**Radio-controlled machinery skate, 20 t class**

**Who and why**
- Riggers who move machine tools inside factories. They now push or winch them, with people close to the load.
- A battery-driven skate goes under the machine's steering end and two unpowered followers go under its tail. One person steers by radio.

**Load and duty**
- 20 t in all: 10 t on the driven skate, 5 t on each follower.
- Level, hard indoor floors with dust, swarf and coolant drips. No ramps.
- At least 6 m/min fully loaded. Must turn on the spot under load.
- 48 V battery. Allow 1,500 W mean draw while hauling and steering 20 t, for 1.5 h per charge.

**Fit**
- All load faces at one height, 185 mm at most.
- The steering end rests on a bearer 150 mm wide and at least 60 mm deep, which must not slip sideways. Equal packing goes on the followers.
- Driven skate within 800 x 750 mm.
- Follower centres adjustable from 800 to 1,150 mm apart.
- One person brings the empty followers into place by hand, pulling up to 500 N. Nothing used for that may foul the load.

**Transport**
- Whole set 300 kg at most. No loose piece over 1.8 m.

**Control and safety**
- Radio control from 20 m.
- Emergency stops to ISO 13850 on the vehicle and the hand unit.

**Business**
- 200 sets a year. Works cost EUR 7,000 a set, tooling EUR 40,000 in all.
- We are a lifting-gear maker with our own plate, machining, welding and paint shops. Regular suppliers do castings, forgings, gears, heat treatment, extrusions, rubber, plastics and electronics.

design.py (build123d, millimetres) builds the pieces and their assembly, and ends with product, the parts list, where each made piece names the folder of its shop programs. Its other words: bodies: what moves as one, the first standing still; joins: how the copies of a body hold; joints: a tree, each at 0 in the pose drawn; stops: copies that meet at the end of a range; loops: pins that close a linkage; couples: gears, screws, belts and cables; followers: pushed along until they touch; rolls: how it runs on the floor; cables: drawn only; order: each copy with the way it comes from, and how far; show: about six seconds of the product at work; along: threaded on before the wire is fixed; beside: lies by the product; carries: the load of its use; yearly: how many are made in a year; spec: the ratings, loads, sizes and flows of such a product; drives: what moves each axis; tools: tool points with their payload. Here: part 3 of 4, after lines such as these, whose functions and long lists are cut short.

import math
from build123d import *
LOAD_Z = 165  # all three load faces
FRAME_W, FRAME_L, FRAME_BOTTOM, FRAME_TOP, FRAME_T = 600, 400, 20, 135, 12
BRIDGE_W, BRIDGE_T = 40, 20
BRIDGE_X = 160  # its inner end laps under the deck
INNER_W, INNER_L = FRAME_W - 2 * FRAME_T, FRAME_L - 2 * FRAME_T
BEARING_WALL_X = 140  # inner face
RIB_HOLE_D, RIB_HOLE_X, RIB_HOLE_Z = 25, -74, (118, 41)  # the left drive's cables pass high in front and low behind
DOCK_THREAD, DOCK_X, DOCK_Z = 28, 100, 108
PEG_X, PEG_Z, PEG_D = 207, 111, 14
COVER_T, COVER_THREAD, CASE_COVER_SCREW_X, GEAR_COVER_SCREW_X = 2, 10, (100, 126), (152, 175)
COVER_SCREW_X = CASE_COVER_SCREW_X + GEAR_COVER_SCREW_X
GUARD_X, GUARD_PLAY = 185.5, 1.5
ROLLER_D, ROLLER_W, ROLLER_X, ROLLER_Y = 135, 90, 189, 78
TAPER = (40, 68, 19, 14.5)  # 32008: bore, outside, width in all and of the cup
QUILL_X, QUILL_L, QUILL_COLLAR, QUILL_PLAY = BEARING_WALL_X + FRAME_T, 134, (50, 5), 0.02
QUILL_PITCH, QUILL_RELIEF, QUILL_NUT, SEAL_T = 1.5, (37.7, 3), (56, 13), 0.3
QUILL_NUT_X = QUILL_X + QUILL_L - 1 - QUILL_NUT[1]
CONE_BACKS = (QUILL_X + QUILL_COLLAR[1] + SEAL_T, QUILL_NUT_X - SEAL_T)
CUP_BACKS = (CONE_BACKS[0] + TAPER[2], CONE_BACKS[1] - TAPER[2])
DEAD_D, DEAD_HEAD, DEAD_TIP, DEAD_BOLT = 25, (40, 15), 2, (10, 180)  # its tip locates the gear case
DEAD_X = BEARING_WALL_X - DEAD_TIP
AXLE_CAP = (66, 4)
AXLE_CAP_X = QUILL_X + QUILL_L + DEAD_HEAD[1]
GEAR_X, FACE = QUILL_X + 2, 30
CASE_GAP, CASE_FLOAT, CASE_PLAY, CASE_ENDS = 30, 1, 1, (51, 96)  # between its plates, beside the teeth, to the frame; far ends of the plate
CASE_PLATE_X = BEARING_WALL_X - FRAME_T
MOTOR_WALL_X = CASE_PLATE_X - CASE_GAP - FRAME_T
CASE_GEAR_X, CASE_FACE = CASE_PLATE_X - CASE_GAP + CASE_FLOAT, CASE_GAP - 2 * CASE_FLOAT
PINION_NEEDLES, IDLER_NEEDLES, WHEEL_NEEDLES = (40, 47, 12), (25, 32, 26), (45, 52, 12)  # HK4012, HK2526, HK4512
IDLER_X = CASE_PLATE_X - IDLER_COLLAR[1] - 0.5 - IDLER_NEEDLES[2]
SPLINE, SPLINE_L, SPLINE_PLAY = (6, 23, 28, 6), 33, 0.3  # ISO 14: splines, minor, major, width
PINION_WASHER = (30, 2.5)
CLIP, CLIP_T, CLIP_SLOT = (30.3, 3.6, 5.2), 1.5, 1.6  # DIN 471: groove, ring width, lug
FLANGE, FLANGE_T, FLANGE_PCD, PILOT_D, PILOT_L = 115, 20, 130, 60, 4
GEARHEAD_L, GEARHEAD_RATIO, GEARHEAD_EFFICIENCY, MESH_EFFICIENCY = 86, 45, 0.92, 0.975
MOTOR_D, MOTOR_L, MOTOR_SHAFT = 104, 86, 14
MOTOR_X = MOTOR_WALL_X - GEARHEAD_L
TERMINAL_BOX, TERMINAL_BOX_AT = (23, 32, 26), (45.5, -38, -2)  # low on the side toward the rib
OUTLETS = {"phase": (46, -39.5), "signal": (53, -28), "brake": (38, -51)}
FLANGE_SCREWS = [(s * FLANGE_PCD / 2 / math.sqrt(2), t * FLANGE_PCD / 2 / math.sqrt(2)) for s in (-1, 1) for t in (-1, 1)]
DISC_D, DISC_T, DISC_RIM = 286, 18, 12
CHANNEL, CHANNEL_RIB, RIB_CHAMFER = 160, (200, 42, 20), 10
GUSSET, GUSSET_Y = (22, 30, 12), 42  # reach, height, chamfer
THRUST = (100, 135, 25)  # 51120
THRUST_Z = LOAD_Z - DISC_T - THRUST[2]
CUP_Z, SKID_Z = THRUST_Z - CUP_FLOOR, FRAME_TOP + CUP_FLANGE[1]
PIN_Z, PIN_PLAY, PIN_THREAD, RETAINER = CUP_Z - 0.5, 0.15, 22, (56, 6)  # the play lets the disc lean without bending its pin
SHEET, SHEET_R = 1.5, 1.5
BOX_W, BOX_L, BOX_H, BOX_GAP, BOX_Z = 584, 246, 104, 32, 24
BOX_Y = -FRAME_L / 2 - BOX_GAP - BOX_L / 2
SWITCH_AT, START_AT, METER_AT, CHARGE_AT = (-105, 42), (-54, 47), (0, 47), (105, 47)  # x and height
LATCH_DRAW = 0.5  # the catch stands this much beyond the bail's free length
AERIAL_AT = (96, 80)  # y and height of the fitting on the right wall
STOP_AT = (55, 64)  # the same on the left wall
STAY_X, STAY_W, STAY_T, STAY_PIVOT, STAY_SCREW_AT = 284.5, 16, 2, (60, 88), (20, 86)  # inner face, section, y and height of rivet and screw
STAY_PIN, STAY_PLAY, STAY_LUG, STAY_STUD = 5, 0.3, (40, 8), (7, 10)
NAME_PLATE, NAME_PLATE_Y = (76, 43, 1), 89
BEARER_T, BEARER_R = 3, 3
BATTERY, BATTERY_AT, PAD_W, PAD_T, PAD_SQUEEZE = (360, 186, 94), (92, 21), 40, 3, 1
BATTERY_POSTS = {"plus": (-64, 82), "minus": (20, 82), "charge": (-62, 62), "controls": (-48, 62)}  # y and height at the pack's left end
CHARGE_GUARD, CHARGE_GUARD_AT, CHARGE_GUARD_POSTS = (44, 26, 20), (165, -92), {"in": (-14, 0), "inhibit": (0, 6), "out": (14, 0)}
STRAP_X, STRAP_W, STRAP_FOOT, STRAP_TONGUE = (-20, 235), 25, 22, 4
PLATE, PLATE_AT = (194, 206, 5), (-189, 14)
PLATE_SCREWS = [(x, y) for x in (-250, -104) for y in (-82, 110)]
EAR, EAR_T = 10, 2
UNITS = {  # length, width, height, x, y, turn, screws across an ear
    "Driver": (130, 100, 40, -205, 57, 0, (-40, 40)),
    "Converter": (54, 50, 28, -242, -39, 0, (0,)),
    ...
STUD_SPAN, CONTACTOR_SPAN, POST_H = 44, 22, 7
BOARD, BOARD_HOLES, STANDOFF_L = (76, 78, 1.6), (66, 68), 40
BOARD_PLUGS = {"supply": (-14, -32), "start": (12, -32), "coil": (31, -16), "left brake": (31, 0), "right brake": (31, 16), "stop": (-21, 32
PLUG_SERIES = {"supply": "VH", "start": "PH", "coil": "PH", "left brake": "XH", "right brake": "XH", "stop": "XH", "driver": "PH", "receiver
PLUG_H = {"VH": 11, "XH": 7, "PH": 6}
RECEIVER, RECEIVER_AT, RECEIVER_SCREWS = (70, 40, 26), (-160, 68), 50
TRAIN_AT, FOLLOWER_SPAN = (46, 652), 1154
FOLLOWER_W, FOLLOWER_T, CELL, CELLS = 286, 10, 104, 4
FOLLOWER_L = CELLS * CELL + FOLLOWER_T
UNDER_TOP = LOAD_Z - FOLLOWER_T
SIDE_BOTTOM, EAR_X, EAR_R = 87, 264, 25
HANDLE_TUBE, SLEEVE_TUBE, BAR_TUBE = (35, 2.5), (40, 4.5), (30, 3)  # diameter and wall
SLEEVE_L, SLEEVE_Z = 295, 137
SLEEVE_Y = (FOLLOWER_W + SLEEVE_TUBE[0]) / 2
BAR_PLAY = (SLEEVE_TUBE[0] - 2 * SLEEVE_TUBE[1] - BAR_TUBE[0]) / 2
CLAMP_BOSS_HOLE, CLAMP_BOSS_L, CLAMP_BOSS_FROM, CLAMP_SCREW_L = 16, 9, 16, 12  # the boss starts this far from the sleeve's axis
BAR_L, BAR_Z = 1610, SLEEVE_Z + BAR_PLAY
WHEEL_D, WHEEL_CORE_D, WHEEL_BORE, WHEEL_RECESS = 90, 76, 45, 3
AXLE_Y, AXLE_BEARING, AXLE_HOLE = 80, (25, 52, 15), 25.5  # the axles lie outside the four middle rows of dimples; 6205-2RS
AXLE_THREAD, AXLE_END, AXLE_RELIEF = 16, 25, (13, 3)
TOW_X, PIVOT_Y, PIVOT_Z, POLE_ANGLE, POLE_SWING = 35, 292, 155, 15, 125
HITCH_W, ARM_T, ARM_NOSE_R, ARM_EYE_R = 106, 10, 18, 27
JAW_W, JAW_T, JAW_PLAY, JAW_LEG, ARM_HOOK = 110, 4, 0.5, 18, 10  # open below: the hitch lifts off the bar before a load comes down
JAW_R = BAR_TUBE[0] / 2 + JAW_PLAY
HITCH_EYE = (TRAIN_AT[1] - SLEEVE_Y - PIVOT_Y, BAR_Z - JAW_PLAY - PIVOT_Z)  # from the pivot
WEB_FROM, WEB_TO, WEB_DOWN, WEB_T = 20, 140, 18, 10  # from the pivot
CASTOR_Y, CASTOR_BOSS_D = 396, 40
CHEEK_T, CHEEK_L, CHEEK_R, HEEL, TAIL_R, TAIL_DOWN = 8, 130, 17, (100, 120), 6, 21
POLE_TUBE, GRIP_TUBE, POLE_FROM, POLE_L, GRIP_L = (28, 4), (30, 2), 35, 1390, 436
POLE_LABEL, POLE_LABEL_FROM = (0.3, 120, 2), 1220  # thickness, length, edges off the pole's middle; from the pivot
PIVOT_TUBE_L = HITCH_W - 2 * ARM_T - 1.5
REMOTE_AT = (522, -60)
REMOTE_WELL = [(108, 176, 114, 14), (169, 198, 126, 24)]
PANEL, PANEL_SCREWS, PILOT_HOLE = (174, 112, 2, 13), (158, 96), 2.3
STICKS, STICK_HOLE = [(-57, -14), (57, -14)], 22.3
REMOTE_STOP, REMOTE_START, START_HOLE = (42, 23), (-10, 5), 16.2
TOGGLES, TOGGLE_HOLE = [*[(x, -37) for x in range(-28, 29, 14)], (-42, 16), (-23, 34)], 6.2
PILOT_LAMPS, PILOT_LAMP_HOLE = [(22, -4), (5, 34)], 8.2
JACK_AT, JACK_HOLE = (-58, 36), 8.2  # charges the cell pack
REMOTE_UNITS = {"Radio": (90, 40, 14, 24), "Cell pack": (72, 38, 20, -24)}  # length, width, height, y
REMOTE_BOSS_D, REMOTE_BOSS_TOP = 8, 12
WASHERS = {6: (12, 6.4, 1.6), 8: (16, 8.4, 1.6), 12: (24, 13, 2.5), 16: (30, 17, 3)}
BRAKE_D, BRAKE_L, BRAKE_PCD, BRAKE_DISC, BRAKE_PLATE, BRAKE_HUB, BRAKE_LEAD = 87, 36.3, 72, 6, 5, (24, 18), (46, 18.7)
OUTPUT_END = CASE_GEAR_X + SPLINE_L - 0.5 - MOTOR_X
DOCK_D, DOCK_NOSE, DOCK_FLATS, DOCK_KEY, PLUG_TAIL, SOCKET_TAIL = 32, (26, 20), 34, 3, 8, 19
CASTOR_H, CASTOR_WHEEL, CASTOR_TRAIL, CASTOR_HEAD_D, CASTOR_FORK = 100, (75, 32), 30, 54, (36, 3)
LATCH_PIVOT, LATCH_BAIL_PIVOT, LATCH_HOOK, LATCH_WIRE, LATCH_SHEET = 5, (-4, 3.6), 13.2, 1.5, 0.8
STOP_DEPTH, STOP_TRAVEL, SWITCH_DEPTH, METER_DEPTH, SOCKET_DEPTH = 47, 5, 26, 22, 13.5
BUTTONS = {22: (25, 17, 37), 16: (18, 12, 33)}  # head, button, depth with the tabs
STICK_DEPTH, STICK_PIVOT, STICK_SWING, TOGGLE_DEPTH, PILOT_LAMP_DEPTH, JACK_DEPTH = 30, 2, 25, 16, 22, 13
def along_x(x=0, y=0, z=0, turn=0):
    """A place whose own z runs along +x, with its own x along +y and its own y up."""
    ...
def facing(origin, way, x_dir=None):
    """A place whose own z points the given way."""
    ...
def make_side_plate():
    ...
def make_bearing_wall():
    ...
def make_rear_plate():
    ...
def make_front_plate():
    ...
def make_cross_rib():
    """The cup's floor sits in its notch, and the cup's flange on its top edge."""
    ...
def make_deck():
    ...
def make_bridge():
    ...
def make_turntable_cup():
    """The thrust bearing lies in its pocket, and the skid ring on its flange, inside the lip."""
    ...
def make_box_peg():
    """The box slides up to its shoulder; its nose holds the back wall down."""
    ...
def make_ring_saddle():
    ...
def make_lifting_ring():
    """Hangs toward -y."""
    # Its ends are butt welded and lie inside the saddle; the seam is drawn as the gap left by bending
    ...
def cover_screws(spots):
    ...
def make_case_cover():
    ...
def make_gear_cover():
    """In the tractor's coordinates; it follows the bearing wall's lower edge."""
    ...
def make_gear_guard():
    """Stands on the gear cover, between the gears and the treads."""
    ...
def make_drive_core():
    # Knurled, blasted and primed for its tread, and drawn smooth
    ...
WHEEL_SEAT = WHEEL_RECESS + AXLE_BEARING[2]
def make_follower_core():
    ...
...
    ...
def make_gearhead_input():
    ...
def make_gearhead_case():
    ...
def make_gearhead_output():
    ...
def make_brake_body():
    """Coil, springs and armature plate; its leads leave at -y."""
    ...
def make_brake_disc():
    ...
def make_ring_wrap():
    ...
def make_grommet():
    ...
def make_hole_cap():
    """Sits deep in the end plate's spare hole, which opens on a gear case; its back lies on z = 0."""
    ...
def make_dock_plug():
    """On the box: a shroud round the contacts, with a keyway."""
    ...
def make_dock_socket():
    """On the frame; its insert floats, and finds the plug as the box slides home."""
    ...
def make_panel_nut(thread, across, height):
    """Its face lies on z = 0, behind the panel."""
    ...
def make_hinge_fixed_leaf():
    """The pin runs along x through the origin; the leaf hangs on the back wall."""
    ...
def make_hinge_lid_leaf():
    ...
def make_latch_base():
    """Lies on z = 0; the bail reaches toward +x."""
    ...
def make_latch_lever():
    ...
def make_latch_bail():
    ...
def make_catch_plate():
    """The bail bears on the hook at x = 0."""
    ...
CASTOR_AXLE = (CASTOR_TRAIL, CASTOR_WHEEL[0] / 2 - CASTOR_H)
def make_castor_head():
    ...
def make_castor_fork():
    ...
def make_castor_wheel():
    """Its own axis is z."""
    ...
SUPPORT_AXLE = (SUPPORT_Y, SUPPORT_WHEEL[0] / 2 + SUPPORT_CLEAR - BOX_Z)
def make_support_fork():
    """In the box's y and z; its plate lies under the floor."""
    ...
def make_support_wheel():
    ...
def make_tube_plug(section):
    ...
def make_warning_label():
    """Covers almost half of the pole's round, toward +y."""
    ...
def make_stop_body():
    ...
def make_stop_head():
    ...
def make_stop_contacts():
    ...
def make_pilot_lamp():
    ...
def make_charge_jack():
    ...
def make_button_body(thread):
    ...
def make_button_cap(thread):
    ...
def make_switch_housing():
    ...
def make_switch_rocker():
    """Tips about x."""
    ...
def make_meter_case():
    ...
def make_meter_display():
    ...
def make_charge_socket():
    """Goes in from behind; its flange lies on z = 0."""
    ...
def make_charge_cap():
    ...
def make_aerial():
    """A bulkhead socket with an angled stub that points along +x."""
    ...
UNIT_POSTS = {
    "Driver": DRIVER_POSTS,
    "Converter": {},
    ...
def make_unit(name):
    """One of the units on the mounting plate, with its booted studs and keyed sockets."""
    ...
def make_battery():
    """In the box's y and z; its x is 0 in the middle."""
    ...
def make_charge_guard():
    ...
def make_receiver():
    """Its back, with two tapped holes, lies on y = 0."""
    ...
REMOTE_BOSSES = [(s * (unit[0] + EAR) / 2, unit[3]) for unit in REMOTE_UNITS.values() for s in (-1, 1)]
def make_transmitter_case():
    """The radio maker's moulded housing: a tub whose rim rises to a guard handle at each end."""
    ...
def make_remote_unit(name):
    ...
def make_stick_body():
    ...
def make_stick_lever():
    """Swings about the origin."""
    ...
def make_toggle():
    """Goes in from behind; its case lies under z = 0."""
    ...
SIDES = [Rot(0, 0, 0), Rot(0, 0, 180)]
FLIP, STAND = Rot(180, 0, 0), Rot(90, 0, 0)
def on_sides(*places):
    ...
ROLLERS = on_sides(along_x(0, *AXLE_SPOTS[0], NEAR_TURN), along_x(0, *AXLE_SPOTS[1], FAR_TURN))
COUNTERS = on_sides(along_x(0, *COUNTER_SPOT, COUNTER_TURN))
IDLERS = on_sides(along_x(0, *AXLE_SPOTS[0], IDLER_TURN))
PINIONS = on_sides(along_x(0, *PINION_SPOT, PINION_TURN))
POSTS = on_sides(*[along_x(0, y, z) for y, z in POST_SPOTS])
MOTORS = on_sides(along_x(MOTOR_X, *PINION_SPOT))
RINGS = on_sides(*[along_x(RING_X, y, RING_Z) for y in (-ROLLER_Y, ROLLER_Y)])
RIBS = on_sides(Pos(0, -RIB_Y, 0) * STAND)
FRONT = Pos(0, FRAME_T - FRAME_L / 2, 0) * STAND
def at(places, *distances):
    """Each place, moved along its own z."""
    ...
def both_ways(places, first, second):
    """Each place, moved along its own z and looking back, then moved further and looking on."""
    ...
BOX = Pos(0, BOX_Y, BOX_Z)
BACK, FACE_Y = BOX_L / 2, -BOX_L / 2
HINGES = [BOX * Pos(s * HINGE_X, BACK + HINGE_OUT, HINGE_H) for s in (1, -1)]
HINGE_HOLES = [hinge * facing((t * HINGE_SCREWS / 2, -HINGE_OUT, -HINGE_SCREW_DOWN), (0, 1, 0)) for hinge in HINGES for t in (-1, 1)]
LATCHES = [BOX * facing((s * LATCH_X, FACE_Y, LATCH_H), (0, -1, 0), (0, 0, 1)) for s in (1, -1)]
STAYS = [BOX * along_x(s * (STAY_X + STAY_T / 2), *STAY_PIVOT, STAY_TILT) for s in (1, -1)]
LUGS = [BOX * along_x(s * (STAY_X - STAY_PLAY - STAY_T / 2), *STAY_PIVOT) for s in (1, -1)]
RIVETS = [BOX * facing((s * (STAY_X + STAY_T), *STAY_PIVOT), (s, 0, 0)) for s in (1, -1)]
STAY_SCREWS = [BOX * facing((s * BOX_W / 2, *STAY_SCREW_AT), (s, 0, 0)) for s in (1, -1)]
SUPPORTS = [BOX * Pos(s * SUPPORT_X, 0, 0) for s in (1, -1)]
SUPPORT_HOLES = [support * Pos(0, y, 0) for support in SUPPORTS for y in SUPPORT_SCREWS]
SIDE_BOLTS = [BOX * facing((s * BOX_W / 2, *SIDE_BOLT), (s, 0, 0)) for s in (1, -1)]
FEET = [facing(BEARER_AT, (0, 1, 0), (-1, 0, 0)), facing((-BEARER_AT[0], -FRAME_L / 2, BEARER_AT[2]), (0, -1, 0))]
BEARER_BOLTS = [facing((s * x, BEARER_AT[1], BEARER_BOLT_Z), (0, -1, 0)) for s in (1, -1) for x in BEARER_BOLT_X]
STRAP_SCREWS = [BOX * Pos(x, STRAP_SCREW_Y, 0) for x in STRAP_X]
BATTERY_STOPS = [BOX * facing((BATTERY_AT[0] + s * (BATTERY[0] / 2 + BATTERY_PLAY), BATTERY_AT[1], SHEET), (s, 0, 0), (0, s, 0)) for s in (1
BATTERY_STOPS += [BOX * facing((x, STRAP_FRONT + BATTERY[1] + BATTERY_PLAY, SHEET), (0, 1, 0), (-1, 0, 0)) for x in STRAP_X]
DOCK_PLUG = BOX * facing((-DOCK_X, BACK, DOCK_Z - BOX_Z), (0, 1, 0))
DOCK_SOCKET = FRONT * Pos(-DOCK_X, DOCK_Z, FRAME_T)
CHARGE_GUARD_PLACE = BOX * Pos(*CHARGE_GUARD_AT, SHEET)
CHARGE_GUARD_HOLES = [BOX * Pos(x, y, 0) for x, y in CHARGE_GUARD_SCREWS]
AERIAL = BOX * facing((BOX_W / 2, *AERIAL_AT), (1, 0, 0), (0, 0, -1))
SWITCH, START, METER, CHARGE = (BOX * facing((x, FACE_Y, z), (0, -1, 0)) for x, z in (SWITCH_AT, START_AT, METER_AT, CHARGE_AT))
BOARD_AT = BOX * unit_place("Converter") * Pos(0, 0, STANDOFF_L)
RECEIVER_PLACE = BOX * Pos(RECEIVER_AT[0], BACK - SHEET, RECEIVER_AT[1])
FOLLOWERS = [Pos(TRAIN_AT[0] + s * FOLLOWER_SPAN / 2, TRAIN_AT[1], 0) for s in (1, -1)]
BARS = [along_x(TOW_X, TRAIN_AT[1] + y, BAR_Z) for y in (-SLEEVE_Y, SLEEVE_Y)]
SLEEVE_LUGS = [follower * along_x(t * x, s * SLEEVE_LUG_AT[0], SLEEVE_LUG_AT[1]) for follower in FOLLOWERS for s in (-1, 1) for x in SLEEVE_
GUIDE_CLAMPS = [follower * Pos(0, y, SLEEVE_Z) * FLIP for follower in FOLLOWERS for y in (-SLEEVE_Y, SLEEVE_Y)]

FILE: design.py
CLAMP_SCREW_TOP = BAR_TUBE[0] / 2 - BAR_PLAY + CLAMP_SCREW_L  # from the sleeve's axis, with the bar pressed against the far wall
AXLES = [follower * along_x(0, y, WHEEL_D / 2) for follower in FOLLOWERS for y in (-AXLE_Y, AXLE_Y)]
WHEELS = at(AXLES, *[(k - (CELLS - 1) / 2) * CELL for k in range(CELLS)])


def both_ends(places, distance):
    """Each place, moved both ways along its z and looking outward."""
    return [place * turn * Pos(0, 0, distance) for place in places for turn in (Rot(0, 0, 0), FLIP)]


PIVOT = along_x(TOW_X, PIVOT_Y, PIVOT_Z)
POLE = Pos(TOW_X, PIVOT_Y, PIVOT_Z) * Rot(POLE_ANGLE - 90, 0, 0)
GRIP = POLE * along_x(0, 0, POLE_L)
CASTOR = Pos(TOW_X, CASTOR_Y, CASTOR_H) * Rot(0, 0, 90)
CASTOR_WHEEL_AT = CASTOR * facing((CASTOR_AXLE[0], 0, CASTOR_AXLE[1]), (0, 1, 0))
JAW = PIVOT * Pos(*HITCH_EYE) * Rot(0, 0, 90)
HITCH_PIN_AT = facing((TOW_X, TRAIN_AT[1] - SLEEVE_Y + JAW_R + JAW_T, BAR_Z), (0, 1, 0))

REMOTE = Pos(*REMOTE_AT, 0)
PANEL_AT = REMOTE * Pos(0, 0, REMOTE_WELL[0][0] + PANEL[2])
STOPS = [BOX * facing((-BOX_W / 2, *STOP_AT), (-1, 0, 0)), PANEL_AT * Pos(*REMOTE_STOP)]
STICK_PLACES, TOGGLE_PLACES, PILOT_PLACES = ([PANEL_AT * Pos(x, y) for x, y in spots] for spots in (STICKS, TOGGLES, PILOT_LAMPS))
LINK_BUTTON, JACK = PANEL_AT * Pos(*REMOTE_START), PANEL_AT * Pos(*JACK_AT)


def placed(piece, places):
    return [place * piece for place in places]


if __name__ == "__main__":
    bush = make_bush()
    assembly = Compound(
        children=[
            # tractor frame
            Pos(0, 0, FRAME_TOP) * make_deck(),  # Deck-1
            FRONT * make_front_plate(),  # Front plate-1
            SIDES[1] * FRONT * make_rear_plate(),  # Rear plate-1
            *placed(make_side_plate(), on_sides(along_x(INNER_W / 2))),  # Side plate
            *placed(make_bearing_wall(), on_sides(along_x(BEARING_WALL_X))),  # Bearing wall
            *placed(make_cross_rib(), RIBS),  # Cross rib
            *placed(make_bridge(), on_sides(Pos((INNER_W / 2 + BRIDGE_X) / 2, 0, FRAME_TOP - BRIDGE_T / 2))),  # Bridge
            Pos(0, 0, CUP_Z) * make_turntable_cup(),  # Turntable cup-1
            *placed(make_box_peg(), [FRONT * Pos(s * PEG_X, PEG_Z, FRAME_T) for s in (1, -1)]),  # Box peg
            *placed(make_ring_saddle(), [ring * Rot(0, -90, 0) for ring in RINGS]),  # Ring saddle
            *placed(make_lifting_ring(), RINGS),  # Lifting ring
            *placed(make_ring_wrap(), RINGS),  # Ring wrap
            *placed(make_case_cover(), on_sides(Pos(0, 0, FRAME_BOTTOM - COVER_T))),  # Case cover
            *placed(make_gear_cover(), SIDES),  # Gear cover
            *placed(make_gear_guard(), on_sides(along_x(GUARD_X))),  # Gear guard
            *placed(make_screw("button", 5, 10), on_sides(*[Pos(x, y, FRAME_BOTTOM - COVER_T) * FLIP for x, y in cover_screws(COVER_SCREW_X)])),  # Cover screw
            *placed(make_grommet(), [rib * Pos(RIB_HOLE_X, z, FRAME_T) for rib, z in zip(RIBS, RIB_HOLE_Z)]),  # Grommet
            FRONT * Pos(DOCK_X, DOCK_Z, 0) * make_hole_cap(),  # Hole cap-1
            DOCK_SOCKET * make_dock_socket(),  # Dock socket-1
            DOCK_SOCKET * Pos(0, 0, -FRAME_T) * make_panel_nut(DOCK_THREAD, DOCK_FLATS, 4),  # Dock socket nut-1
            # gearmotors and gear cases
            *placed(make_motor_stator(), MOTORS),  # Motor stator
            *placed(make_motor_rotor(), MOTORS),  # Motor rotor
            *placed(make_gearhead_case(), MOTORS),  # Gearhead case
            *placed(make_gearhead_input(), MOTORS),  # Gearhead input
            *placed(make_gearhead_output(), at(PINIONS, MOTOR_X)),  # Gearhead output
            *placed(make_brake_body(), [motor * BRAKE_SEAT for motor in MOTORS]),  # Brake body
            *placed(make_brake_disc(), [motor * BRAKE_SEAT for motor in MOTORS]),  # Brake disc
            *placed(make_screw("cap", 4, 45), [motor * BRAKE_SEAT * Pos(x, y, BRAKE_L) for motor in MOTORS for x, y in BRAKE_SCREWS]),  # Brake screw
            *placed(make_motor_wall(), on_sides(along_x(MOTOR_WALL_X))),  # Motor wall
            *placed(make_case_plate(), on_sides(along_x(CASE_PLATE_X))),  # Case plate
            *placed(make_case_post(), at(POSTS, CASE_PLATE_X - CASE_GAP / 2)),  # Case post
            *placed(make_sunk_screw(), at(POSTS, BEARING_WALL_X)),  # Gearhead bolt
            *placed(make_pinion(), at(PINIONS, CASE_GEAR_X)),  # Pinion
            *placed(make_pinion_washer(), at(PINIONS, CASE_GEAR_X + SPLINE_L)),  # Pinion washer
            *placed(make_screw("button", 8, 16), at(PINIONS, CASE_GEAR_X + SPLINE_L + PINION_WASHER[1])),  # Pinion screw
            *placed(make_needle_bearing(PINION_NEEDLES), at(PINIONS, CASE_PLATE_X)),  # Pinion bearing
            *placed(make_idler(), at(IDLERS, IDLER_X)),  # Idler
            *placed(make_needle_bearing(IDLER_NEEDLES), at(IDLERS, IDLER_X)),  # Idler bearing
            *placed(make_idler_pin(), at(IDLERS, MOTOR_WALL_X)),  # Idler pin
            *placed(make_counter_wheel(), at(COUNTERS, CASE_GEAR_X)),  # Counter wheel
            *placed(make_needle_bearing(WHEEL_NEEDLES), at(COUNTERS, MOTOR_WALL_X, CASE_PLATE_X)),  # Counter wheel bearing
            *placed(make_countershaft(), at(COUNTERS, GEAR_X)),  # Countershaft
            *placed(bush, at(COUNTERS, BEARING_WALL_X)),  # Countershaft bush
            *placed(make_circlip(), at(COUNTERS, MOTOR_WALL_X - CLIP_T)),  # Countershaft circlip
            # rollers
            *placed(make_roller_gear(), at(ROLLERS, GEAR_X)),  # Roller gear
            *placed(make_drive_core(), at(ROLLERS, ROLLER_X)),  # Drive core
            *placed(make_drive_tread(), at(ROLLERS, ROLLER_X)),  # Drive tread
            *placed(make_taper_cone(), both_ways(ROLLERS, *CUP_BACKS)),  # Roller bearing inner ring
            *placed(make_taper_cup(), both_ways(ROLLERS, *CUP_BACKS)),  # Roller bearing outer ring
            *placed(make_seal_ring(), [place * FLIP for place in both_ways(ROLLERS, CONE_BACKS[0] - SEAL_T, QUILL_NUT_X)]),  # Seal ring
            *placed(make_roller_quill(), at(ROLLERS, QUILL_X)),  # Roller quill
            *placed(make_quill_nut(), at(ROLLERS, QUILL_NUT_X)),  # Quill nut
            *placed(make_roller_axle(), at(ROLLERS, DEAD_X)),  # Roller axle
            *placed(make_axle_cap(), at(ROLLERS, AXLE_CAP_X)),  # Axle cap
            *placed(make_screw("cap", *DEAD_BOLT), at(ROLLERS, AXLE_CAP_X + AXLE_CAP[1])),  # Axle bolt
            # turntable
            Pos(0, 0, CUP_Z + 0.5) * bush,  # Turntable bush-1
            Pos(0, 0, SKID_Z) * make_skid_ring(),  # Skid ring-1
            Pos(0, 0, THRUST_Z) * make_thrust_washer(THRUST[0] + 2),  # Thrust bearing housing washer-1
            Pos(0, 0, THRUST_Z + THRUST[2] / 2) * make_thrust_balls(),  # Thrust bearing balls-1
            Pos(0, 0, THRUST_Z + THRUST[2]) * FLIP * make_thrust_washer(THRUST[0]),  # Thrust bearing shaft washer-1
            Pos(0, 0, LOAD_Z - DISC_T) * make_turntable_disc(),  # Turntable disc-1
            *placed(make_channel_rib(), on_sides(along_x(CHANNEL / 2, 0, LOAD_Z))),  # Channel rib
            *placed(make_gusset(), on_sides(*[Pos(CHANNEL / 2 + CHANNEL_RIB[2], y + CHANNEL_RIB[2] / 2, LOAD_Z) * STAND for y in (-GUSSET_Y, GUSSET_Y)])),  # Gusset
            Pos(0, 0, PIN_Z) * make_centre_pin(),  # Centre pin-1
            Pos(0, 0, PIN_Z - RETAINER[1]) * make_retainer(),  # Retainer-1
            Pos(0, 0, PIN_Z - RETAINER[1]) * FLIP * make_screw("hex", 12, 25),  # Retainer bolt-1
            # battery box
            Pos(BEARER_AT) * make_right_bearer(),  # Right bearer-1
            Pos(-BEARER_AT[0], *BEARER_AT[1:]) * make_left_bearer(),  # Left bearer-1
            *placed(make_bearer_foot(), FEET),  # Bearer foot
            *placed(make_washer(8), BEARER_BOLTS),  # Bearer washer

            *placed(make_screw("hex", 8, 20), at(BEARER_BOLTS, WASHERS[8][2])),  # Bearer bolt
            BOX * make_box(),  # Box-1
            *placed(make_clinch_nut(6), [place * FLIP for place in at(SIDE_BOLTS, -SHEET)]),  # Side nut
            *placed(make_washer(6), at(SIDE_BOLTS, BEARER_T)),  # Side washer
            *placed(make_screw("hex", 6, 12), at(SIDE_BOLTS, BEARER_T + WASHERS[6][2])),  # Side bolt
            *placed(make_support_fork(), SUPPORTS),  # Support castor fork
            *placed(make_support_wheel(), [support * along_x(0, *SUPPORT_AXLE) for support in SUPPORTS]),  # Support castor wheel
            *placed(make_clinch_nut(4), at(SUPPORT_HOLES, SHEET)),  # Support nut
            *placed(make_screw("button", 4, 8), [place * FLIP for place in at(SUPPORT_HOLES, -2)]),  # Support screw
            BOX * make_lid(),  # Lid-1
            BOX * Pos(0, NAME_PLATE_Y, BOX_H) * make_name_plate(),  # Name plate-1
            *placed(make_hinge_fixed_leaf(), HINGES),  # Hinge fixed leaf
            *placed(make_hinge_lid_leaf(), HINGES),  # Hinge lid leaf
            *placed(make_clinch_nut(4), [place * FLIP for place in at(HINGE_HOLES, -SHEET)]),  # Hinge nut
            *placed(make_screw("button", 4, 6), at(HINGE_HOLES, SHEET)),  # Hinge screw
            *placed(make_stay_lug(), at(LUGS, -STAY_T / 2)),  # Stay lug
            *placed(make_lid_stay(), at(STAYS, -STAY_T / 2)),  # Lid stay
            *placed(make_rivet(2 * STAY_T + STAY_PLAY), RIVETS),  # Stay rivet
            *placed(make_stay_stud(), [place * FLIP for place in at(STAY_SCREWS, -SHEET - STAY_STUD[1])]),  # Stay nut
            *placed(make_screw("button", 5, 8), STAY_SCREWS),  # Stay screw
            *placed(make_latch_base(), LATCHES),  # Latch base
            *placed(make_latch_lever(), LATCHES),  # Latch lever
            *placed(make_latch_bail(), LATCHES),  # Latch bail
            *placed(make_catch_plate(), [latch * Pos(LATCH_HOOK + LATCH_DRAW, 0, 0) for latch in LATCHES]),  # Catch plate
            *placed(make_battery_stop(), BATTERY_STOPS),  # Battery stop
            *placed(make_battery_pad(), [BOX * Pos(x, BATTERY_AT[1], SHEET) for x in STRAP_X]),  # Battery pad
            BOX * Pos(BATTERY_AT[0], 0, 0) * make_battery(),  # Battery-1
            *placed(make_battery_strap(), [BOX * Pos(x, 0, 0) for x in STRAP_X]),  # Battery strap
            *placed(make_clinch_nut(5), [place * FLIP for place in STRAP_SCREWS]),  # Strap nut
            *placed(make_screw("button", 5, 8), at(STRAP_SCREWS, 2 * SHEET)),  # Strap screw
            # electrics
            BOX * Pos(0, 0, SHEET) * make_mounting_plate(),  # Mounting plate-1
            *placed(make_screw("button", 4, 6), [BOX * Pos(x, y, 0) * FLIP for x, y in PLATE_SCREWS]),  # Plate screw
            BOX * unit_place("Driver") * make_unit("Driver"),  # Motor driver-1
            BOX * unit_place("Converter") * make_unit("Converter"),  # Converter-1
            BOX * unit_place("Contactor") * make_unit("Contactor"),  # Contactor-1
            BOX * unit_place("Fuse") * make_unit("Fuse"),  # Main fuse-1
            BOX * unit_place("Isolator") * make_unit("Isolator"),  # Isolator-1
            *placed(make_screw("button", 4, 6), [BOX * place for place in UNIT_SCREWS]),  # Unit screw
            *placed(make_standoff(), [BOX * Pos(x, y, SHEET + PLATE[2]) for x, y in BOARD_POSTS]),  # Standoff
            BOARD_AT * make_interface_board(),  # Interface board-1
            *placed(make_screw("button", 3, 6), [BOX * Pos(x, y, SHEET + PLATE[2] + STANDOFF_L + BOARD[2]) for x, y in BOARD_POSTS]),  # Board screw
            RECEIVER_PLACE * make_receiver(),  # Receiver-1
            *placed(make_screw("button", 4, 8), [RECEIVER_PLACE * facing((s * RECEIVER_SCREWS / 2, SHEET, 0), (0, 1, 0)) for s in (-1, 1)]),  # Receiver screw
            AERIAL * make_aerial(),  # Aerial-1
            AERIAL * Pos(0, 0, -SHEET) * make_panel_nut(6.35, 8, 2),  # Aerial nut-1
            DOCK_PLUG * make_dock_plug(),  # Dock plug-1
            DOCK_PLUG * Pos(0, 0, -SHEET) * make_panel_nut(DOCK_THREAD, DOCK_FLATS, 4),  # Dock plug nut-1
            CHARGE_GUARD_PLACE * make_charge_guard(),  # Charge guard-1
            *placed(make_clinch_nut(4), [place * FLIP for place in CHARGE_GUARD_HOLES]),  # Charge guard nut
            *placed(make_screw("button", 4, 6), at(CHARGE_GUARD_HOLES, SHEET + EAR_T)),  # Charge guard screw
            *placed(make_stop_body(), STOPS),  # Stop button body
            *placed(make_stop_head(), STOPS),  # Stop button head
            *placed(make_panel_nut(22, 26, 6), [STOPS[0] * Pos(0, 0, -SHEET), STOPS[1] * Pos(0, 0, -PANEL[2])]),  # Stop button nut
            *placed(make_stop_contacts(), STOPS),  # Stop button contacts
            SWITCH * make_switch_housing(),  # Main switch housing-1
            SWITCH * Pos(0, 0, 1.1) * make_switch_rocker(),  # Main switch rocker-1
            START * make_button_body(22),  # Start button body-1
            START * make_button_cap(22),  # Start button cap-1
            START * Pos(0, 0, -SHEET) * make_panel_nut(22, 25, 3),  # Start button nut-1
            METER * make_meter_case(),  # Charge meter case-1
            METER * make_meter_display(),  # Charge meter display-1
            CHARGE * Pos(0, 0, -SHEET) * make_charge_socket(),  # Charge socket-1
            CHARGE * FLIP * make_panel_nut(20, 23, 2),  # Charge socket nut-1
            CHARGE * Pos(0, 0, -SHEET) * make_charge_cap(),  # Charge socket cap-1
            # followers
            *placed(make_follower_top(), at(FOLLOWERS, UNDER_TOP)),  # Follower top
            *placed(make_follower_side(), [follower * side for follower in FOLLOWERS for side in on_sides(Pos(0, FOLLOWER_T - FOLLOWER_W / 2, 0) * STAND)]),  # Follower side
            *placed(make_divider(), [follower * along_x(k * CELL - FOLLOWER_L / 2) for follower in FOLLOWERS for k in range(CELLS + 1)]),  # Divider
            *placed(make_end_handle(), [follower * Pos(x, FOLLOWER_W / 2, UNDER_TOP - EAR_R) * STAND for follower in FOLLOWERS for x in (-EAR_X, EAR_X)]),  # End handle
            *placed(make_guide_sleeve(), [follower * along_x(-SLEEVE_L / 2, y, SLEEVE_Z, 180) for follower in FOLLOWERS for y in (-SLEEVE_Y, SLEEVE_Y)]),  # Guide sleeve
            *placed(make_sleeve_lug(), SLEEVE_LUGS),  # Sleeve lug
            *placed(make_clamp_boss(), at(GUIDE_CLAMPS, CLAMP_BOSS_FROM)),  # Clamp boss
            *placed(make_set_screw(), at(GUIDE_CLAMPS, CLAMP_SCREW_TOP)),  # Sleeve screw
            *placed(make_bar(), at(BARS, -BAR_L / 2)),  # Bar
            *placed(make_tube_plug(BAR_TUBE), both_ends(BARS, BAR_L / 2)),  # Bar plug
            *placed(make_follower_axle(), AXLES),  # Follower axle
            *placed(make_washer(AXLE_THREAD), both_ends(AXLES, FOLLOWER_L / 2)),  # Axle washer
            *placed(make_lock_nut(AXLE_THREAD), both_ends(AXLES, FOLLOWER_L / 2 + WASHERS[AXLE_THREAD][2])),  # Axle nut
            *placed(make_follower_core(), at(WHEELS, -ROLLER_W / 2)),  # Follower core
            *placed(make_follower_tread(), at(WHEELS, -ROLLER_W / 2)),  # Follower tread
            *placed(make_inner_ring(AXLE_BEARING), both_ends(WHEELS, ROLLER_W / 2 - WHEEL_SEAT)),  # Axle bearing inner ring
            *placed(make_outer_ring(AXLE_BEARING), both_ends(WHEELS, ROLLER_W / 2 - WHEEL_SEAT)),  # Axle bearing outer ring
            *placed(make_axle_spacer(), both_ends(WHEELS, ROLLER_W / 2 - WHEEL_RECESS)),  # Axle spacer
            # tow handle
            *placed(make_hitch_arm(), at([PIVOT], HITCH_W / 2 - ARM_T, -HITCH_W / 2)),  # Hitch arm
            Pos(TOW_X, PIVOT_Y + (WEB_FROM + WEB_TO) / 2, PIVOT_Z - WEB_DOWN - WEB_T) * make_hitch_web(),  # Hitch web-1
            JAW * make_hitch_jaw(),  # Hitch jaw-1
            HITCH_PIN_AT * make_hitch_pin(),  # Hitch pin-1
            HITCH_PIN_AT * Pos(0, 0, HITCH_PIN_EYE) * make_hitch_pin_ring(),  # Hitch pin ring-1
            CASTOR * make_castor_boss(),  # Castor boss-1
            CASTOR * make_castor_head(),  # Castor head-1
            CASTOR * make_castor_fork(),  # Castor fork-1
            CASTOR_WHEEL_AT * make_castor_wheel(),  # Castor wheel-1
            *placed(make_cheek(), at([PIVOT], POLE_TUBE[0] / 2, -POLE_TUBE[0] / 2 - CHEEK_T)),  # Cheek
            POLE * make_pole(),  # Pole-1
            GRIP * Pos(0, 0, -GRIP_L / 2) * make_grip(),  # Grip-1
            *placed(make_tube_plug(GRIP_TUBE), both_ends([GRIP], GRIP_L / 2)),  # Grip plug
            *placed(make_warning_label(), [POLE * Pos(0, 0, POLE_LABEL_FROM) * Rot(0, 0, turn) for turn in (180, 0)]),  # Warning label
            PIVOT * Pos(0, 0, -PIVOT_TUBE_L / 2) * make_pivot_tube(),  # Pivot tube-1
            *placed(make_washer(12), both_ends([PIVOT], HITCH_W / 2)),  # Pivot washer
            PIVOT * Pos(0, 0, HITCH_W / 2 + WASHERS[12][2]) * make_screw("hex", 12, 130),  # Pivot bolt-1
            PIVOT * FLIP * Pos(0, 0, HITCH_W / 2 + WASHERS[12][2]) * make_lock_nut(12),  # Pivot nut-1
            # transmitter
            REMOTE * make_transmitter_case(),  # Transmitter case-1
            PANEL_AT * Pos(0, 0, -PANEL[2]) * make_transmitter_panel(),  # Transmitter panel-1
            *placed(make_tapping_screw(), [PANEL_AT * Pos(s * PANEL_SCREWS[0] / 2, t * PANEL_SCREWS[1] / 2) for s in (-1, 1) for t in (-1, 1)]),  # Panel screw
            REMOTE * Pos(0, REMOTE_UNITS["Radio"][3], REMOTE_BOSS_TOP) * make_remote_unit("Radio"),  # Radio module-1
            REMOTE * Pos(0, REMOTE_UNITS["Cell pack"][3], REMOTE_BOSS_TOP) * make_remote_unit("Cell pack"),  # Cell pack-1
            *placed(make_tapping_screw(), [REMOTE * Pos(x, y, REMOTE_BOSS_TOP + EAR_T) for x, y in REMOTE_BOSSES]),  # Module screw
            *placed(make_stick_body(), STICK_PLACES),  # Joystick body
            *placed(make_stick_lever(), at(STICK_PLACES, STICK_PIVOT)),  # Joystick lever
            *placed(make_panel_nut(22, 26, 4), at(STICK_PLACES, -PANEL[2])),  # Joystick nut
            LINK_BUTTON * make_button_body(16),  # Link button body-1
            LINK_BUTTON * make_button_cap(16),  # Link button cap-1
            LINK_BUTTON * Pos(0, 0, -PANEL[2]) * make_panel_nut(16, 18, 3),  # Link button nut-1
            *placed(make_toggle(), at(TOGGLE_PLACES, -PANEL[2])),  # Toggle switch
            *placed(make_panel_nut(6, 8, 2), [place * FLIP for place in TOGGLE_PLACES]),  # Toggle switch nut
            *placed(make_pilot_lamp(), PILOT_PLACES),  # Pilot lamp
            *placed(make_panel_nut(8, 10, 2), at(PILOT_PLACES, -PANEL[2])),  # Pilot lamp nut
            JACK * make_charge_jack(),  # Charge jack-1
            JACK * Pos(0, 0, -PANEL[2]) * FLIP * hexagon(13, 4, bore=8),  # Charge jack nut-1
        ]
    )


# ---------------------------------------------------------------- cables


def xyz(vector):
    return [round(v, 3) for v in Vector(vector)]


def cable(d, corners, finish="black rubber"):
    """A cable through corners that are rounded to three diameters."""
    corners = [Vector(corner) for corner in corners]
    ways = [(b - a).normalized() for a, b in zip(corners, corners[1:])]
    points = [(corners[0], ways[0])]
    for corner, before, after in zip(corners[1:], ways, ways[1:]):
        reach = 3.05 * d * math.tan(math.radians(before.get_angle(after)) / 2)
        points += [(corner - before * reach, before), (corner + after * reach, after)]
    points.append((corners[-1], ways[-1]))
    kept = [point for point, following in zip(points, points[1:]) if (point[0] - following[0]).length > 1] + points[-1:]
    return {"d": d, "finish": finish, "through": [["frame", xyz(point), xyz(way)] for point, way in kept]}


def spot(place, x=0, y=0, z=0):
    return (place * Pos(x, y, z)).position


def in_box(*corners):
    return [spot(BOX, *corner) for corner in corners]


def post(unit, name):
    return spot(BOX * unit_place(unit), *UNIT_POSTS[unit][name], UNITS[unit][2] + POST_H)


def plug(name):
    return spot(BOARD_AT, *BOARD_PLUGS[name], BOARD[2] + PLUG_H[PLUG_SERIES[name]])


def pack_post(name):
    return spot(BOX, BATTERY_AT[0] - BATTERY[0] / 2 - POST_H, *BATTERY_POSTS[name])


def down_to(end, height):
    """The last two corners of a cable that comes down on its terminal from a height in the box."""
    return [Vector(end.X, end.Y, BOX_Z + height), end]


def arch(start, end, height):
    return down_to(start, height)[::-1] + down_to(end, height)


def to_plug(start, across, up):
    """From a terminal in the box to the back of the docking plug."""
    x, z = across - DOCK_X, DOCK_Z + up
    return [start, (start.X, start.Y, z), (x, max(start.Y, BOX_Y + 45), z), (x, BOX_Y + BACK - PLUG_TAIL, z)]


def from_socket(across, up, lane):
    """From the back of the docking socket over the right brake, in its own lane."""
    return [(across - DOCK_X, SOCKET_TAIL - FRAME_L / 2, DOCK_Z + up), (lane, -136, 129)]


def across_frame(high, low):
    """Through the front rib's upper hole, under the turntable's cup and through the rear rib's lower hole; each is passed so far off its middle."""
    (x1, z1), (x2, z2) = (RIB_HOLE_X + high[0], RIB_HOLE_Z[0] + high[1]), (low[0] - RIB_HOLE_X, RIB_HOLE_Z[1] + low[1])
    return [(x1, -80, z1), (x1, high[1] - 30, z1), (x1, high[1] - 30, z2), (x2, 24 - low[1], z2)]


def outlet(side, name, run):
    """A socket on a motor's terminal box, and before it the corner at which its cable turns."""
    return [spot(MOTORS[side], *OUTLETS[name], TERMINAL_BOX_AT[2] - TERMINAL_BOX[2] - POST_H - back) for back in (run, 0)]


def brake_cable(side):
    """From the terminal box along the motor, then in to the brake's lead."""
    run = MOTOR_L + BRAKE_LEAD[1] + TERMINAL_BOX_AT[2] - TERMINAL_BOX[2] - POST_H
    return outlet(side, "brake", run)[::-1] + [spot(MOTORS[side] * BRAKE_SEAT, 0, -BRAKE_LEAD[0], BRAKE_LEAD[1])]


def guard_post(name):
    return spot(CHARGE_GUARD_PLACE, *CHARGE_GUARD_POSTS[name], CHARGE_GUARD[2] + POST_H)


def behind(place, *terminal):
    """A terminal behind the fascia, and the corner at which its cable turns."""
    return [spot(place, *terminal), spot(place, *terminal[:2], terminal[2] - 10)]


def to_pack(name, out, lane=-90):
    """From the fascia's side to a socket at the pack's end."""
    end = pack_post(name)
    return [(end.X - out, BOX_Y + lane, end.Z), end - (out, 0, 0), end]


REMOTE_TERMINALS = sorted(
    [spot(place, z=-depth) for places, depth in ((STICK_PLACES, STICK_DEPTH), (TOGGLE_PLACES, TOGGLE_DEPTH), (PILOT_PLACES, PILOT_LAMP_DEPTH), ([LINK_BUTTON], BUTTONS[16][2]), ([JACK], JACK_DEPTH), (STOPS[1:], STOP_DEPTH)) for place in places],
    key=lambda terminal: terminal.X,
)
RADIO_TOP, CELL_TOP = (REMOTE * Pos(0, unit[3], REMOTE_BOSS_TOP + unit[2]) for unit in REMOTE_UNITS.values())
RECEIVER_END = RECEIVER_AT[0] - RECEIVER[0] / 2
CONVERTER_FRONT = UNITS["Converter"][4] - UNITS["Converter"][1] / 2

# Rails
#   48 V traction: pack, 60 Ah, 100 A at its protection board > 80 A fuse > isolator > contactor > driver, 10 mm2.
#     Both motors draw 48 A at their rating; the driver holds the pack's current to 80 A, so peak torque comes at low speed.
#   48 V controls: the pack's 5 A fused outlet > two-pole main switch > converter and charge meter, 0.75 mm2.
#   Charging, 10 A: socket > charge guard (15 A fuse, blocking diode) > the pack's charge port, 1.5 mm2. The diode keeps the pins dead;
#     the charger's plug bridges the third pin, which inhibits the driver through the guard.
#   24 V: converter, 5 A > interface board (fused at 4 A) > receiver 0.2 A, contactor coil 0.3 A, brakes 2 x 0.83 A.
#   5 V: the driver's own, for the Hall sensors. 3.7 V: the transmitter's cell pack > its radio module, which charges it from the jack's 5 V.
# The board's leads can't be swapped: supply VH 2, stop XH 4, receiver XH 5, start PH 2, coil PH 4, driver PH 5, each brake XH 2.
# Each motor: one channel of the driver (25 A rated, 75 A peak), a 3 x 4 mm2 phase cable and a five-core Hall cable.
# Each brake: a transistor on the interface board, switched by the driver, and a two-core cable.
# All these end on the docking plug. In the frame, a phase cable and a seven-core signal cable run from the docking socket to keyed
#   plugs on each motor's terminal box, and a short cable from there to its brake.
# Stop: the box's stop button feeds the board's run relay. The start button latches that only while the contactor's mirror contact
#   shows it open, and from a capacitor, so a stuck button starts nothing. Behind it the receiver's safety relay feeds the contactor's
#   coil, both brakes and, through the stop button's second contact, the driver's enable input. Either stop thus cuts the drives by
#   two ways and sets the brakes; after a radio stop the transmitter's link button starts them again.
CABLES = [
    cable(7, [pack_post("plus"), *down_to(post("Fuse", "in"), BATTERY_POSTS["plus"][1])], finish="red rubber"),
    cable(7, arch(post("Fuse", "out"), post("Isolator", "in"), 58), finish="red rubber"),
    cable(7, arch(post("Isolator", "out"), post("Contactor", "in"), 82), finish="red rubber"),
    cable(7, arch(post("Contactor", "out"), post("Driver", "plus"), 82), finish="red rubber"),
    cable(7, [pack_post("minus"), *down_to(post("Driver", "minus"), BATTERY_POSTS["minus"][1])]),
    cable(9.5, to_plug(post("Driver", "right"), 5.2, 0)),
    cable(9.5, to_plug(post("Driver", "left"), -5.2, 0)),
    cable(4, to_plug(post("Driver", "right hall"), 0, -8)),
    cable(4, to_plug(post("Driver", "left hall"), 0, 8)),
    cable(3, to_plug(plug("right brake"), 5, 8.5)),
    cable(3, to_plug(plug("left brake"), 9, 6.5)),
    cable(9.5, from_socket(-5.5, -2, -119) + [(-119, -77, 129)] + outlet(0, "phase", 84)),
    cable(5, from_socket(-3.5, 7.5, -110.5) + [(-110.5, -76, 129)] + outlet(0, "signal", 75.5)),
    cable(9.5, from_socket(5.5, -2, -94) + [(-94, -112, 129)] + across_frame((0, 3), (2, -2.5)) + outlet(1, "phase", 43)),
    cable(5, from_socket(3.5, 7.5, -103) + [(-103, -108, 129)] + across_frame((-2, -5.5), (0, 5)) + outlet(1, "signal", 42)),
    *[cable(3, brake_cable(side)) for side in (0, 1)],
    cable(3, arch(plug("coil"), post("Contactor", "coil"), 70)),
    cable(3, arch(plug("driver"), post("Driver", "brakes"), 66)),
    cable(3, in_box((RECEIVER_END, 91, 66)) + down_to(post("Driver", "control"), 66)),
    cable(4, in_box((RECEIVER_END, 104, 77), (-212, 104, 77)) + down_to(plug("receiver"), 77)),
    cable(3, [spot(STOPS[0], x, 0, 8 - STOP_DEPTH) for x in (-19, -27)] + in_box((-258, 15, 68)) + down_to(plug("stop"), 68)),
    cable(3, in_box((-240, CONVERTER_FRONT, 24), (-240, -86, 24), (-240, -86, 74)) + down_to(plug("supply"), 74)),
    cable(2.8, in_box((RECEIVER_END + RECEIVER[0], BACK - 5.3, 59), (285, BACK - 5.3, 59), (285, AERIAL_AT[0], 59), (285, AERIAL_AT[0], AERIAL_AT[1] - 3.2))),
    cable(6, [spot(CHARGE, 0, 0, -SHEET - SOCKET_DEPTH - back) for back in (0, 20)] + down_to(guard_post("in"), CHARGE_AT[1])),
    cable(6, down_to(guard_post("out"), 64)[::-1] + in_box((120, -100, 64)) + to_pack("charge", 19, -100)),
    cable(3, down_to(guard_post("inhibit"), 92)[::-1] + in_box((-217, -82, 92)) + down_to(post("Driver", "inhibit"), 92)),
    cable(3, behind(SWITCH, -5.5, 5, -SWITCH_DEPTH) + to_pack("controls", 26, -72)),
    cable(3, behind(SWITCH, -5.5, -5, -SWITCH_DEPTH) + in_box((-226, -87, 24), (-226, CONVERTER_FRONT, 24))),
    cable(3, behind(START, 0, 0, -BUTTONS[22][2]) + in_box((-75, -80, 78), (-160, -76, 78)) + down_to(plug("start"), 78)),
    cable(3, behind(METER, 0, 0, -METER_DEPTH) + in_box((-40, -91, 28), (-80, -87, 28)) + behind(SWITCH, 5.5, -5, -SWITCH_DEPTH)[::-1]),
    cable(3, [spot(CELL_TOP, -30), spot(CELL_TOP, -30, 0, 10), spot(RADIO_TOP, -30, -14, 16), spot(RADIO_TOP, -30, -14)]),
    *[cable(3, [terminal, terminal - (0, 0, 10), spot(RADIO_TOP, 6 * k - 39, 0, 14), spot(RADIO_TOP, 6 * k - 39)]) for k, terminal in enumerate(REMOTE_TERMINALS)],
]

# ---------------------------------------------------------------- product

YELLOW, SLATE, BLACK, STAINLESS, BRIGHT = "#e4c41e paint", "#474c58 paint", "#1c1c1e paint", "brushed stainless steel", "bright steel"
S355, GEAR_STEEL, SS304 = "structural steel S355", "case-hardening steel 16MnCr5", "stainless steel 304"
MADE = [
    (S355, YELLOW, ["Deck", "Front plate", "Rear plate", "Side plate", "Bearing wall", "Cross rib", "Bridge", "Turntable cup", "Box peg", "Ring saddle", "Lifting ring", "Case cover"]),
    (S355, YELLOW, ["Follower top", "Follower side", "Divider", "End handle", "Guide sleeve", "Sleeve lug", "Clamp boss"]),
    (S355, SLATE, ["Turntable disc", "Channel rib", "Gusset"]),
    (S355, BLACK, ["Gear cover", "Gear guard", "Bar", "Hitch arm", "Hitch web", "Hitch jaw", "Castor boss", "Cheek", "Pivot tube", "Pole", "Grip"]),
    (S355, "blackened steel", ["Motor wall", "Case plate", "Case post", "Axle cap", "Axle spacer", "Pinion washer", "Retainer"]),
    (S355, "grey phosphated steel", ["Drive core", "Follower core"]),
    (S355, BRIGHT, ["Centre pin"]),
    (GEAR_STEEL, BRIGHT, ["Pinion", "Idler", "Idler pin", "Counter wheel", "Countershaft", "Roller gear"]),
    ("alloy steel 42CrMo4", "blackened steel", ["Roller axle"]),
    ("steel C45", "blackened steel", ["Roller quill", "Follower axle"]),
    ("acetal (POM)", "black plastic", ["Skid ring"]),
    (SS304, STAINLESS, ["Box", "Lid", "Name plate", "Right bearer", "Left bearer", "Bearer foot", "Battery strap", "Battery stop", "Lid stay", "Stay lug"]),
    ("aluminium 5052-H32", "aluminium", ["Mounting plate"]),
    ("aluminium 5052-H32", BLACK, ["Transmitter panel"]),
    ("TPU", "#9d9a8e plastic", ["Drive tread"]),
    ("TPU", "black plastic", ["Follower tread"]),
    ("foam", "black foam", ["Battery pad"]),
    ("FR4", "green", ["Interface board"]),
]
# Axle and pivot nuts have nylon inserts. Every screw of the drives, the turntable, the gear covers, the bearers and the stays
# goes in with medium thread locker. The clinch nuts are the hardened kind for stainless sheet.
STANDARD = {
    "ISO7380 M3x6": ["Board screw"],
    "ISO7380 M4x6": ["Hinge screw", "Plate screw", "Unit screw", "Charge guard screw"],
    "ISO7380 M4x8": ["Receiver screw", "Support screw"],
    "ISO7380 M5x8": ["Strap screw", "Stay screw"],
    "ISO7380 M5x10": ["Cover screw"],
    "ISO7380 M8x16": ["Pinion screw"],
    "ISO4762 M4x45": ["Brake screw"],
    "ISO4762 M10x180": ["Axle bolt"],
    "ISO10642 M8x70": ["Gearhead bolt"],
    "ISO4017 M6x12": ["Side bolt"],
    "ISO4017 M8x20": ["Bearer bolt"],
    "ISO4017 M12x25": ["Retainer bolt"],
    "ISO4026 M8x12": ["Sleeve screw"],
    "ISO4035 M8x1": ["Charge jack nut"],
    "ISO7040 M12": ["Pivot nut"],
    "ISO7040 M16": ["Axle nut"],
    "ISO7089 M6": ["Side washer"],
    "ISO7089 M8": ["Bearer washer"],
    "ISO7089 M12": ["Pivot washer"],
    "ISO7089 M16": ["Axle washer"],
    "BEARING 6205": ["Axle bearing inner ring", "Axle bearing outer ring"],
    "CLINCH M4": ["Hinge nut", "Support nut", "Charge guard nut"],
    "CLINCH M5": ["Strap nut"],
    "CLINCH M6": ["Side nut"],
    "RIVET 5x4.3": ["Stay rivet"],
    "JACK 5.5x2.1": ["Charge jack"],
    "TAPPING 2.9x9.5": ["Panel screw", "Module screw"],
}


def thread(male, d, pitch, start, end):
    """Between two points, or two heights on the z axis."""
    start, end = (xyz(point if isinstance(point, (tuple, Vector)) else (0, 0, point)) for point in (start, end))
    return {"male": male, "d": d, "pitch": pitch, "from": start, "to": end}


def unit(name, material, **parts):
    """The pieces of one bought unit: finish, grams and threads of each."""
    return {
        part.replace("_", " "): {"bought": name, "material": material, "finish": finish, "grams": grams, **({"threads": threads} if threads else {})}
        for part, (finish, grams, *threads) in parts.items()
    }


BEARING_STEEL, NICKEL, DARK = "bearing steel 100Cr6", "nickel", "black plastic"
BOUGHT = {
    **unit(
        "brushless motor 48 V 1000 W 3000 rpm with Hall sensors, on its planetary gearbox 45:1, 115 flange, 260 N m, 420 N m peak, splined output",
        "aluminium and steel",
        Motor_stator=(BLACK, 2750, *[thread(False, 4, 0.7, spot(BRAKE_SEAT, x, y), spot(BRAKE_SEAT, x, y, -11)) for x, y in BRAKE_SCREWS]),
        Motor_rotor=(BRIGHT, 1050),
        Gearhead_case=("aluminium", 4100, *[thread(False, 8, 1.25, (u, v, GEARHEAD_L), (u, v, GEARHEAD_L - FLANGE_T)) for u, v in FLANGE_SCREWS]),
        Gearhead_input=(BRIGHT, 70),
        Gearhead_output=(BRIGHT, 1450, thread(False, 8, 1.25, OUTPUT_END, OUTPUT_END - 19)),
    ),
    **unit("spring-applied brake 4 N m, 24 V, bore 14, 87 x 36.3", "mild steel S235", Brake_body=("zinc steel", 820), Brake_disc=("blackened steel", 80)),
    **unit("taper roller bearing 32008, 40 x 68 x 19", BEARING_STEEL, Roller_bearing_inner_ring=(BRIGHT, 181), Roller_bearing_outer_ring=(BRIGHT, 89)),
    **unit("Nilos sealing ring 32008 XAV, 40 x 66", "zinc steel", Seal_ring=("zinc steel", 7)),
    **unit("self-locking shaft nut GUK M40 x 1.5, 56 x 13", "zinc steel", Quill_nut=("zinc steel", 100, thread(False, TAPER[0], QUILL_PITCH, 0, QUILL_NUT[1]))),
    **unit("drawn cup needle bearing HK4012, 40 x 47 x 12", BEARING_STEEL, Pinion_bearing=(BRIGHT, 30)),
    **unit("drawn cup needle bearing HK2526, 25 x 32 x 26", BEARING_STEEL, Idler_bearing=(BRIGHT, 44)),
    **unit("drawn cup needle bearing HK4512, 45 x 52 x 12", BEARING_STEEL, Counter_wheel_bearing=(BRIGHT, 33)),
    **unit("thrust ball bearing 51120, 100 x 135 x 25", BEARING_STEEL, Thrust_bearing_housing_washer=(BRIGHT, 359), Thrust_bearing_balls=(BRIGHT, 243), Thrust_bearing_shaft_washer=(BRIGHT, 369)),
    **unit("wrapped composite bush 40 x 44 x 12", "mild steel strip with sintered bronze and PTFE lining", Countershaft_bush=("tin-plated steel", 24), Turntable_bush=("tin-plated steel", 24)),
    **unit("shaft circlip DIN 471 32 x 1.5, groove 30.3 x 1.6", "spring steel", Countershaft_circlip=("blackened steel", 3.5)),
    **unit("quick-release pin 10 x 40 with a sprung ball and pull ring, stainless, 47 kN double shear", SS304, Hitch_pin=(STAINLESS, 37), Hitch_pin_ring=(STAINLESS, 1.8)),
    **unit("sleeve nut M5 x 10, flat head 14, hexagon socket 4, steel", "mild steel S235", Stay_nut=("zinc steel", 3.9, thread(False, 5, 0.8, -STAY_STUD[1], -2.7))),
    **unit("hexagon bolt ISO 4014 M12 x 130, 8.8, with a plain shank", "bolt steel 23MnB4", Pivot_bolt=("zinc steel", 132, thread(True, 12, 1.75, -100, -130))),
    **unit("self-adhesive foam wrapping tape, wound 3 thick", "foam", Ring_wrap=("#c9c0ac foam", 6)),
    **unit("rubber grommet for a 25 mm hole, 25 x 19, 12 mm wall", "rubber", Grommet=("black rubber", 5)),
    **unit("push-in rubber plug for a 28 mm hole, 10 deep", "rubber", Hole_cap=("black rubber", 3.5)),
    **unit("torque hinge 60 x 44, 1.5 N m, stainless steel", SS304, Hinge_fixed_leaf=(STAINLESS, 21), Hinge_lid_leaf=(STAINLESS, 17)),
    **unit("weld-on toggle latch 40 x 15 with a spring wire clip as its bail, stainless steel, 200 N", SS304, Latch_base=(STAINLESS, 1.8), Latch_lever=(STAINLESS, 2.5), Latch_bail=(STAINLESS, 0.8)),
    **unit("weld-on catch plate for toggle latch 40, stainless steel", SS304, Catch_plate=(STAINLESS, 1.1)),
    **unit("lithium battery pack 48 V 60 Ah, 13S, with 100 A protection board, thermistor, charge port, 5 A fused outlet and two handles", "steel case", Battery=("#2a58a8 plastic", 16500)),
    **unit("dual-channel brushless motor driver 48 V, 2 x 40 A, 75 A peak, with inrush limiter, enable and inhibit inputs and brake outputs", "aluminium", Motor_driver=("black anodised aluminium", 720)),
    **unit("DC-DC converter 48 V to 24 V 5 A, potted", "aluminium", Converter=("aluminium", 130)),
    **unit("DC contactor 48 V 100 A, 24 V coil, with a mirror contact", "pbt", Contactor=(DARK, 190)),
    **unit("bolt-down fuse 80 A 58 V in a covered holder", "pa6", Main_fuse=(DARK, 55)),

    **unit("battery isolator switch 48 V 100 A, surface mount", "pa6", Isolator=("red plastic", 80)),
    **unit("radio receiver 2.4 GHz, 24 V 0.2 A, two proportional outputs and safety relay", "pa6", Receiver=("grey plastic", 110, *[thread(False, 4, 0.7, (s * RECEIVER_SCREWS / 2, 0, 0), (s * RECEIVER_SCREWS / 2, -9, 0)) for s in (-1, 1)])),
    **unit("male-female hexagon standoff M3 x 40 + 4, 5.5 across flats, brass", "brass", Standoff=("brass", 8.8, thread(True, 3, 0.5, 0, -4), thread(False, 3, 0.5, STANDOFF_L, STANDOFF_L - 6))),
    **unit("angled stub aerial 2.4 GHz on an SMA bulkhead socket", "brass", Aerial=(DARK, 9, thread(True, 6.35, 0.7, 0, -9)), Aerial_nut=(NICKEL, 0.5, thread(False, 6.35, 0.7, 0, -2))),
    **unit("keyed docking plug M28 x 1.5, 6 x 40 A and 14 x 5 A, shrouded, IP65 mated", "zinc alloy, nickel plated", Dock_plug=(NICKEL, 95, thread(True, DOCK_THREAD, 1.5, 0, -PLUG_TAIL)), Dock_plug_nut=(NICKEL, 10, thread(False, DOCK_THREAD, 1.5, 0, -4))),
    **unit("keyed docking socket M28 x 1.5, 6 x 40 A and 14 x 5 A, floating insert", "zinc alloy, nickel plated", Dock_socket=(NICKEL, 100, thread(True, DOCK_THREAD, 1.5, 0, -SOCKET_TAIL)), Dock_socket_nut=(NICKEL, 10, thread(False, DOCK_THREAD, 1.5, 0, -4))),
    **unit("charge inlet guard 60 V 10 A, with a 15 A fuse, blocking diode and inhibit output", "aluminium", Charge_guard=("black anodised aluminium", 55)),
    **unit("emergency stop with a 30 mm mushroom head on a 22 mm bush, twist release, two NC contacts, 6 A", "pa6", Stop_button_body=(DARK, 14, thread(True, 22, 1.5, 0, -13)), Stop_button_head=("#c02a30 plastic", 9), Stop_button_nut=("grey plastic", 4, thread(False, 22, 1.5, 0, -6)), Stop_button_contacts=("grey plastic", 28)),
    **unit("two-pole snap-in rocker switch 16 A for a 30.2 x 22.2 cut-out", "pa66", Main_switch_housing=("grey plastic", 11.6), Main_switch_rocker=(DARK, 3.9)),
    **unit("flush stainless push button 5 A, momentary, for a 22 mm hole", SS304, Start_button_body=(STAINLESS, 29, thread(True, 22, 1, 0, -15)), Start_button_cap=(DARK, 4.8), Start_button_nut=(NICKEL, 5, thread(False, 22, 1, 0, -3))),
    **unit("battery charge meter 48 V, LCD, snap-in, cut-out 58 x 22", "abs", Charge_meter_case=(DARK, 20), Charge_meter_display=("#6fd6a0 plastic", 2)),
    **unit("GX aviation connector, 20 mm panel socket, 3 pins, 250 V, 10 A, with screw cap", "zinc alloy, nickel plated", Charge_socket=(NICKEL, 20, thread(True, 20, 1, 0, 13)), Charge_socket_nut=(NICKEL, 2.4, thread(False, 20, 1, 0, -2)), Charge_socket_cap=(DARK, 6, thread(False, 20, 1, 5, 13))),
    **unit("heavy swivel castor 75 x 32, polyurethane, M12 x 25 stem, 150 kg", "zinc steel", Castor_head=("blackened steel", 110, thread(True, 12, 1.75, 0, 25)), Castor_fork=("blackened steel", 175), Castor_wheel=("black plastic", 190)),
    **unit("low fixed castor 20 x 16, polyurethane, 25 kg", "zinc steel", Support_castor_fork=("blackened steel", 16), Support_castor_wheel=("#b06a30 plastic", 9)),
    **unit("ribbed end plug for 30 x 2 tube", "polyethylene", Grip_plug=(DARK, 5)),
    **unit("self-adhesive label 120 x 40, printed: LIFT HITCH OFF BEFORE LOWERING THE LOAD", "polyethylene", Warning_label=("#e4c41e plastic", 1.4)),
    **unit("ribbed end plug for 30 x 3 tube", "polyethylene", Bar_plug=(DARK, 5)),
    **unit("moulded housing for an industrial radio transmitter, 228 x 147 x 168, with guard handles", "ABS", Transmitter_case=("#1450b4 plastic", 620)),
    **unit("radio transmitter module 2.4 GHz, 3.7 V, with inner aerial and charging circuit, paired with the receiver", "abs", Radio_module=("grey plastic", 45)),
    **unit("lithium cell pack 3.7 V 5 Ah with protection board and thermistor", "abs", Cell_pack=("#2a58a8 plastic", 105)),
    **unit("single-axis Hall joystick 22 mm, spring-centred, 3.3 V", "pa6", Joystick_body=(DARK, 26, thread(True, 22, 1, 0, -14)), Joystick_lever=(DARK, 8), Joystick_nut=(DARK, 2, thread(False, 22, 1, 0, -4))),
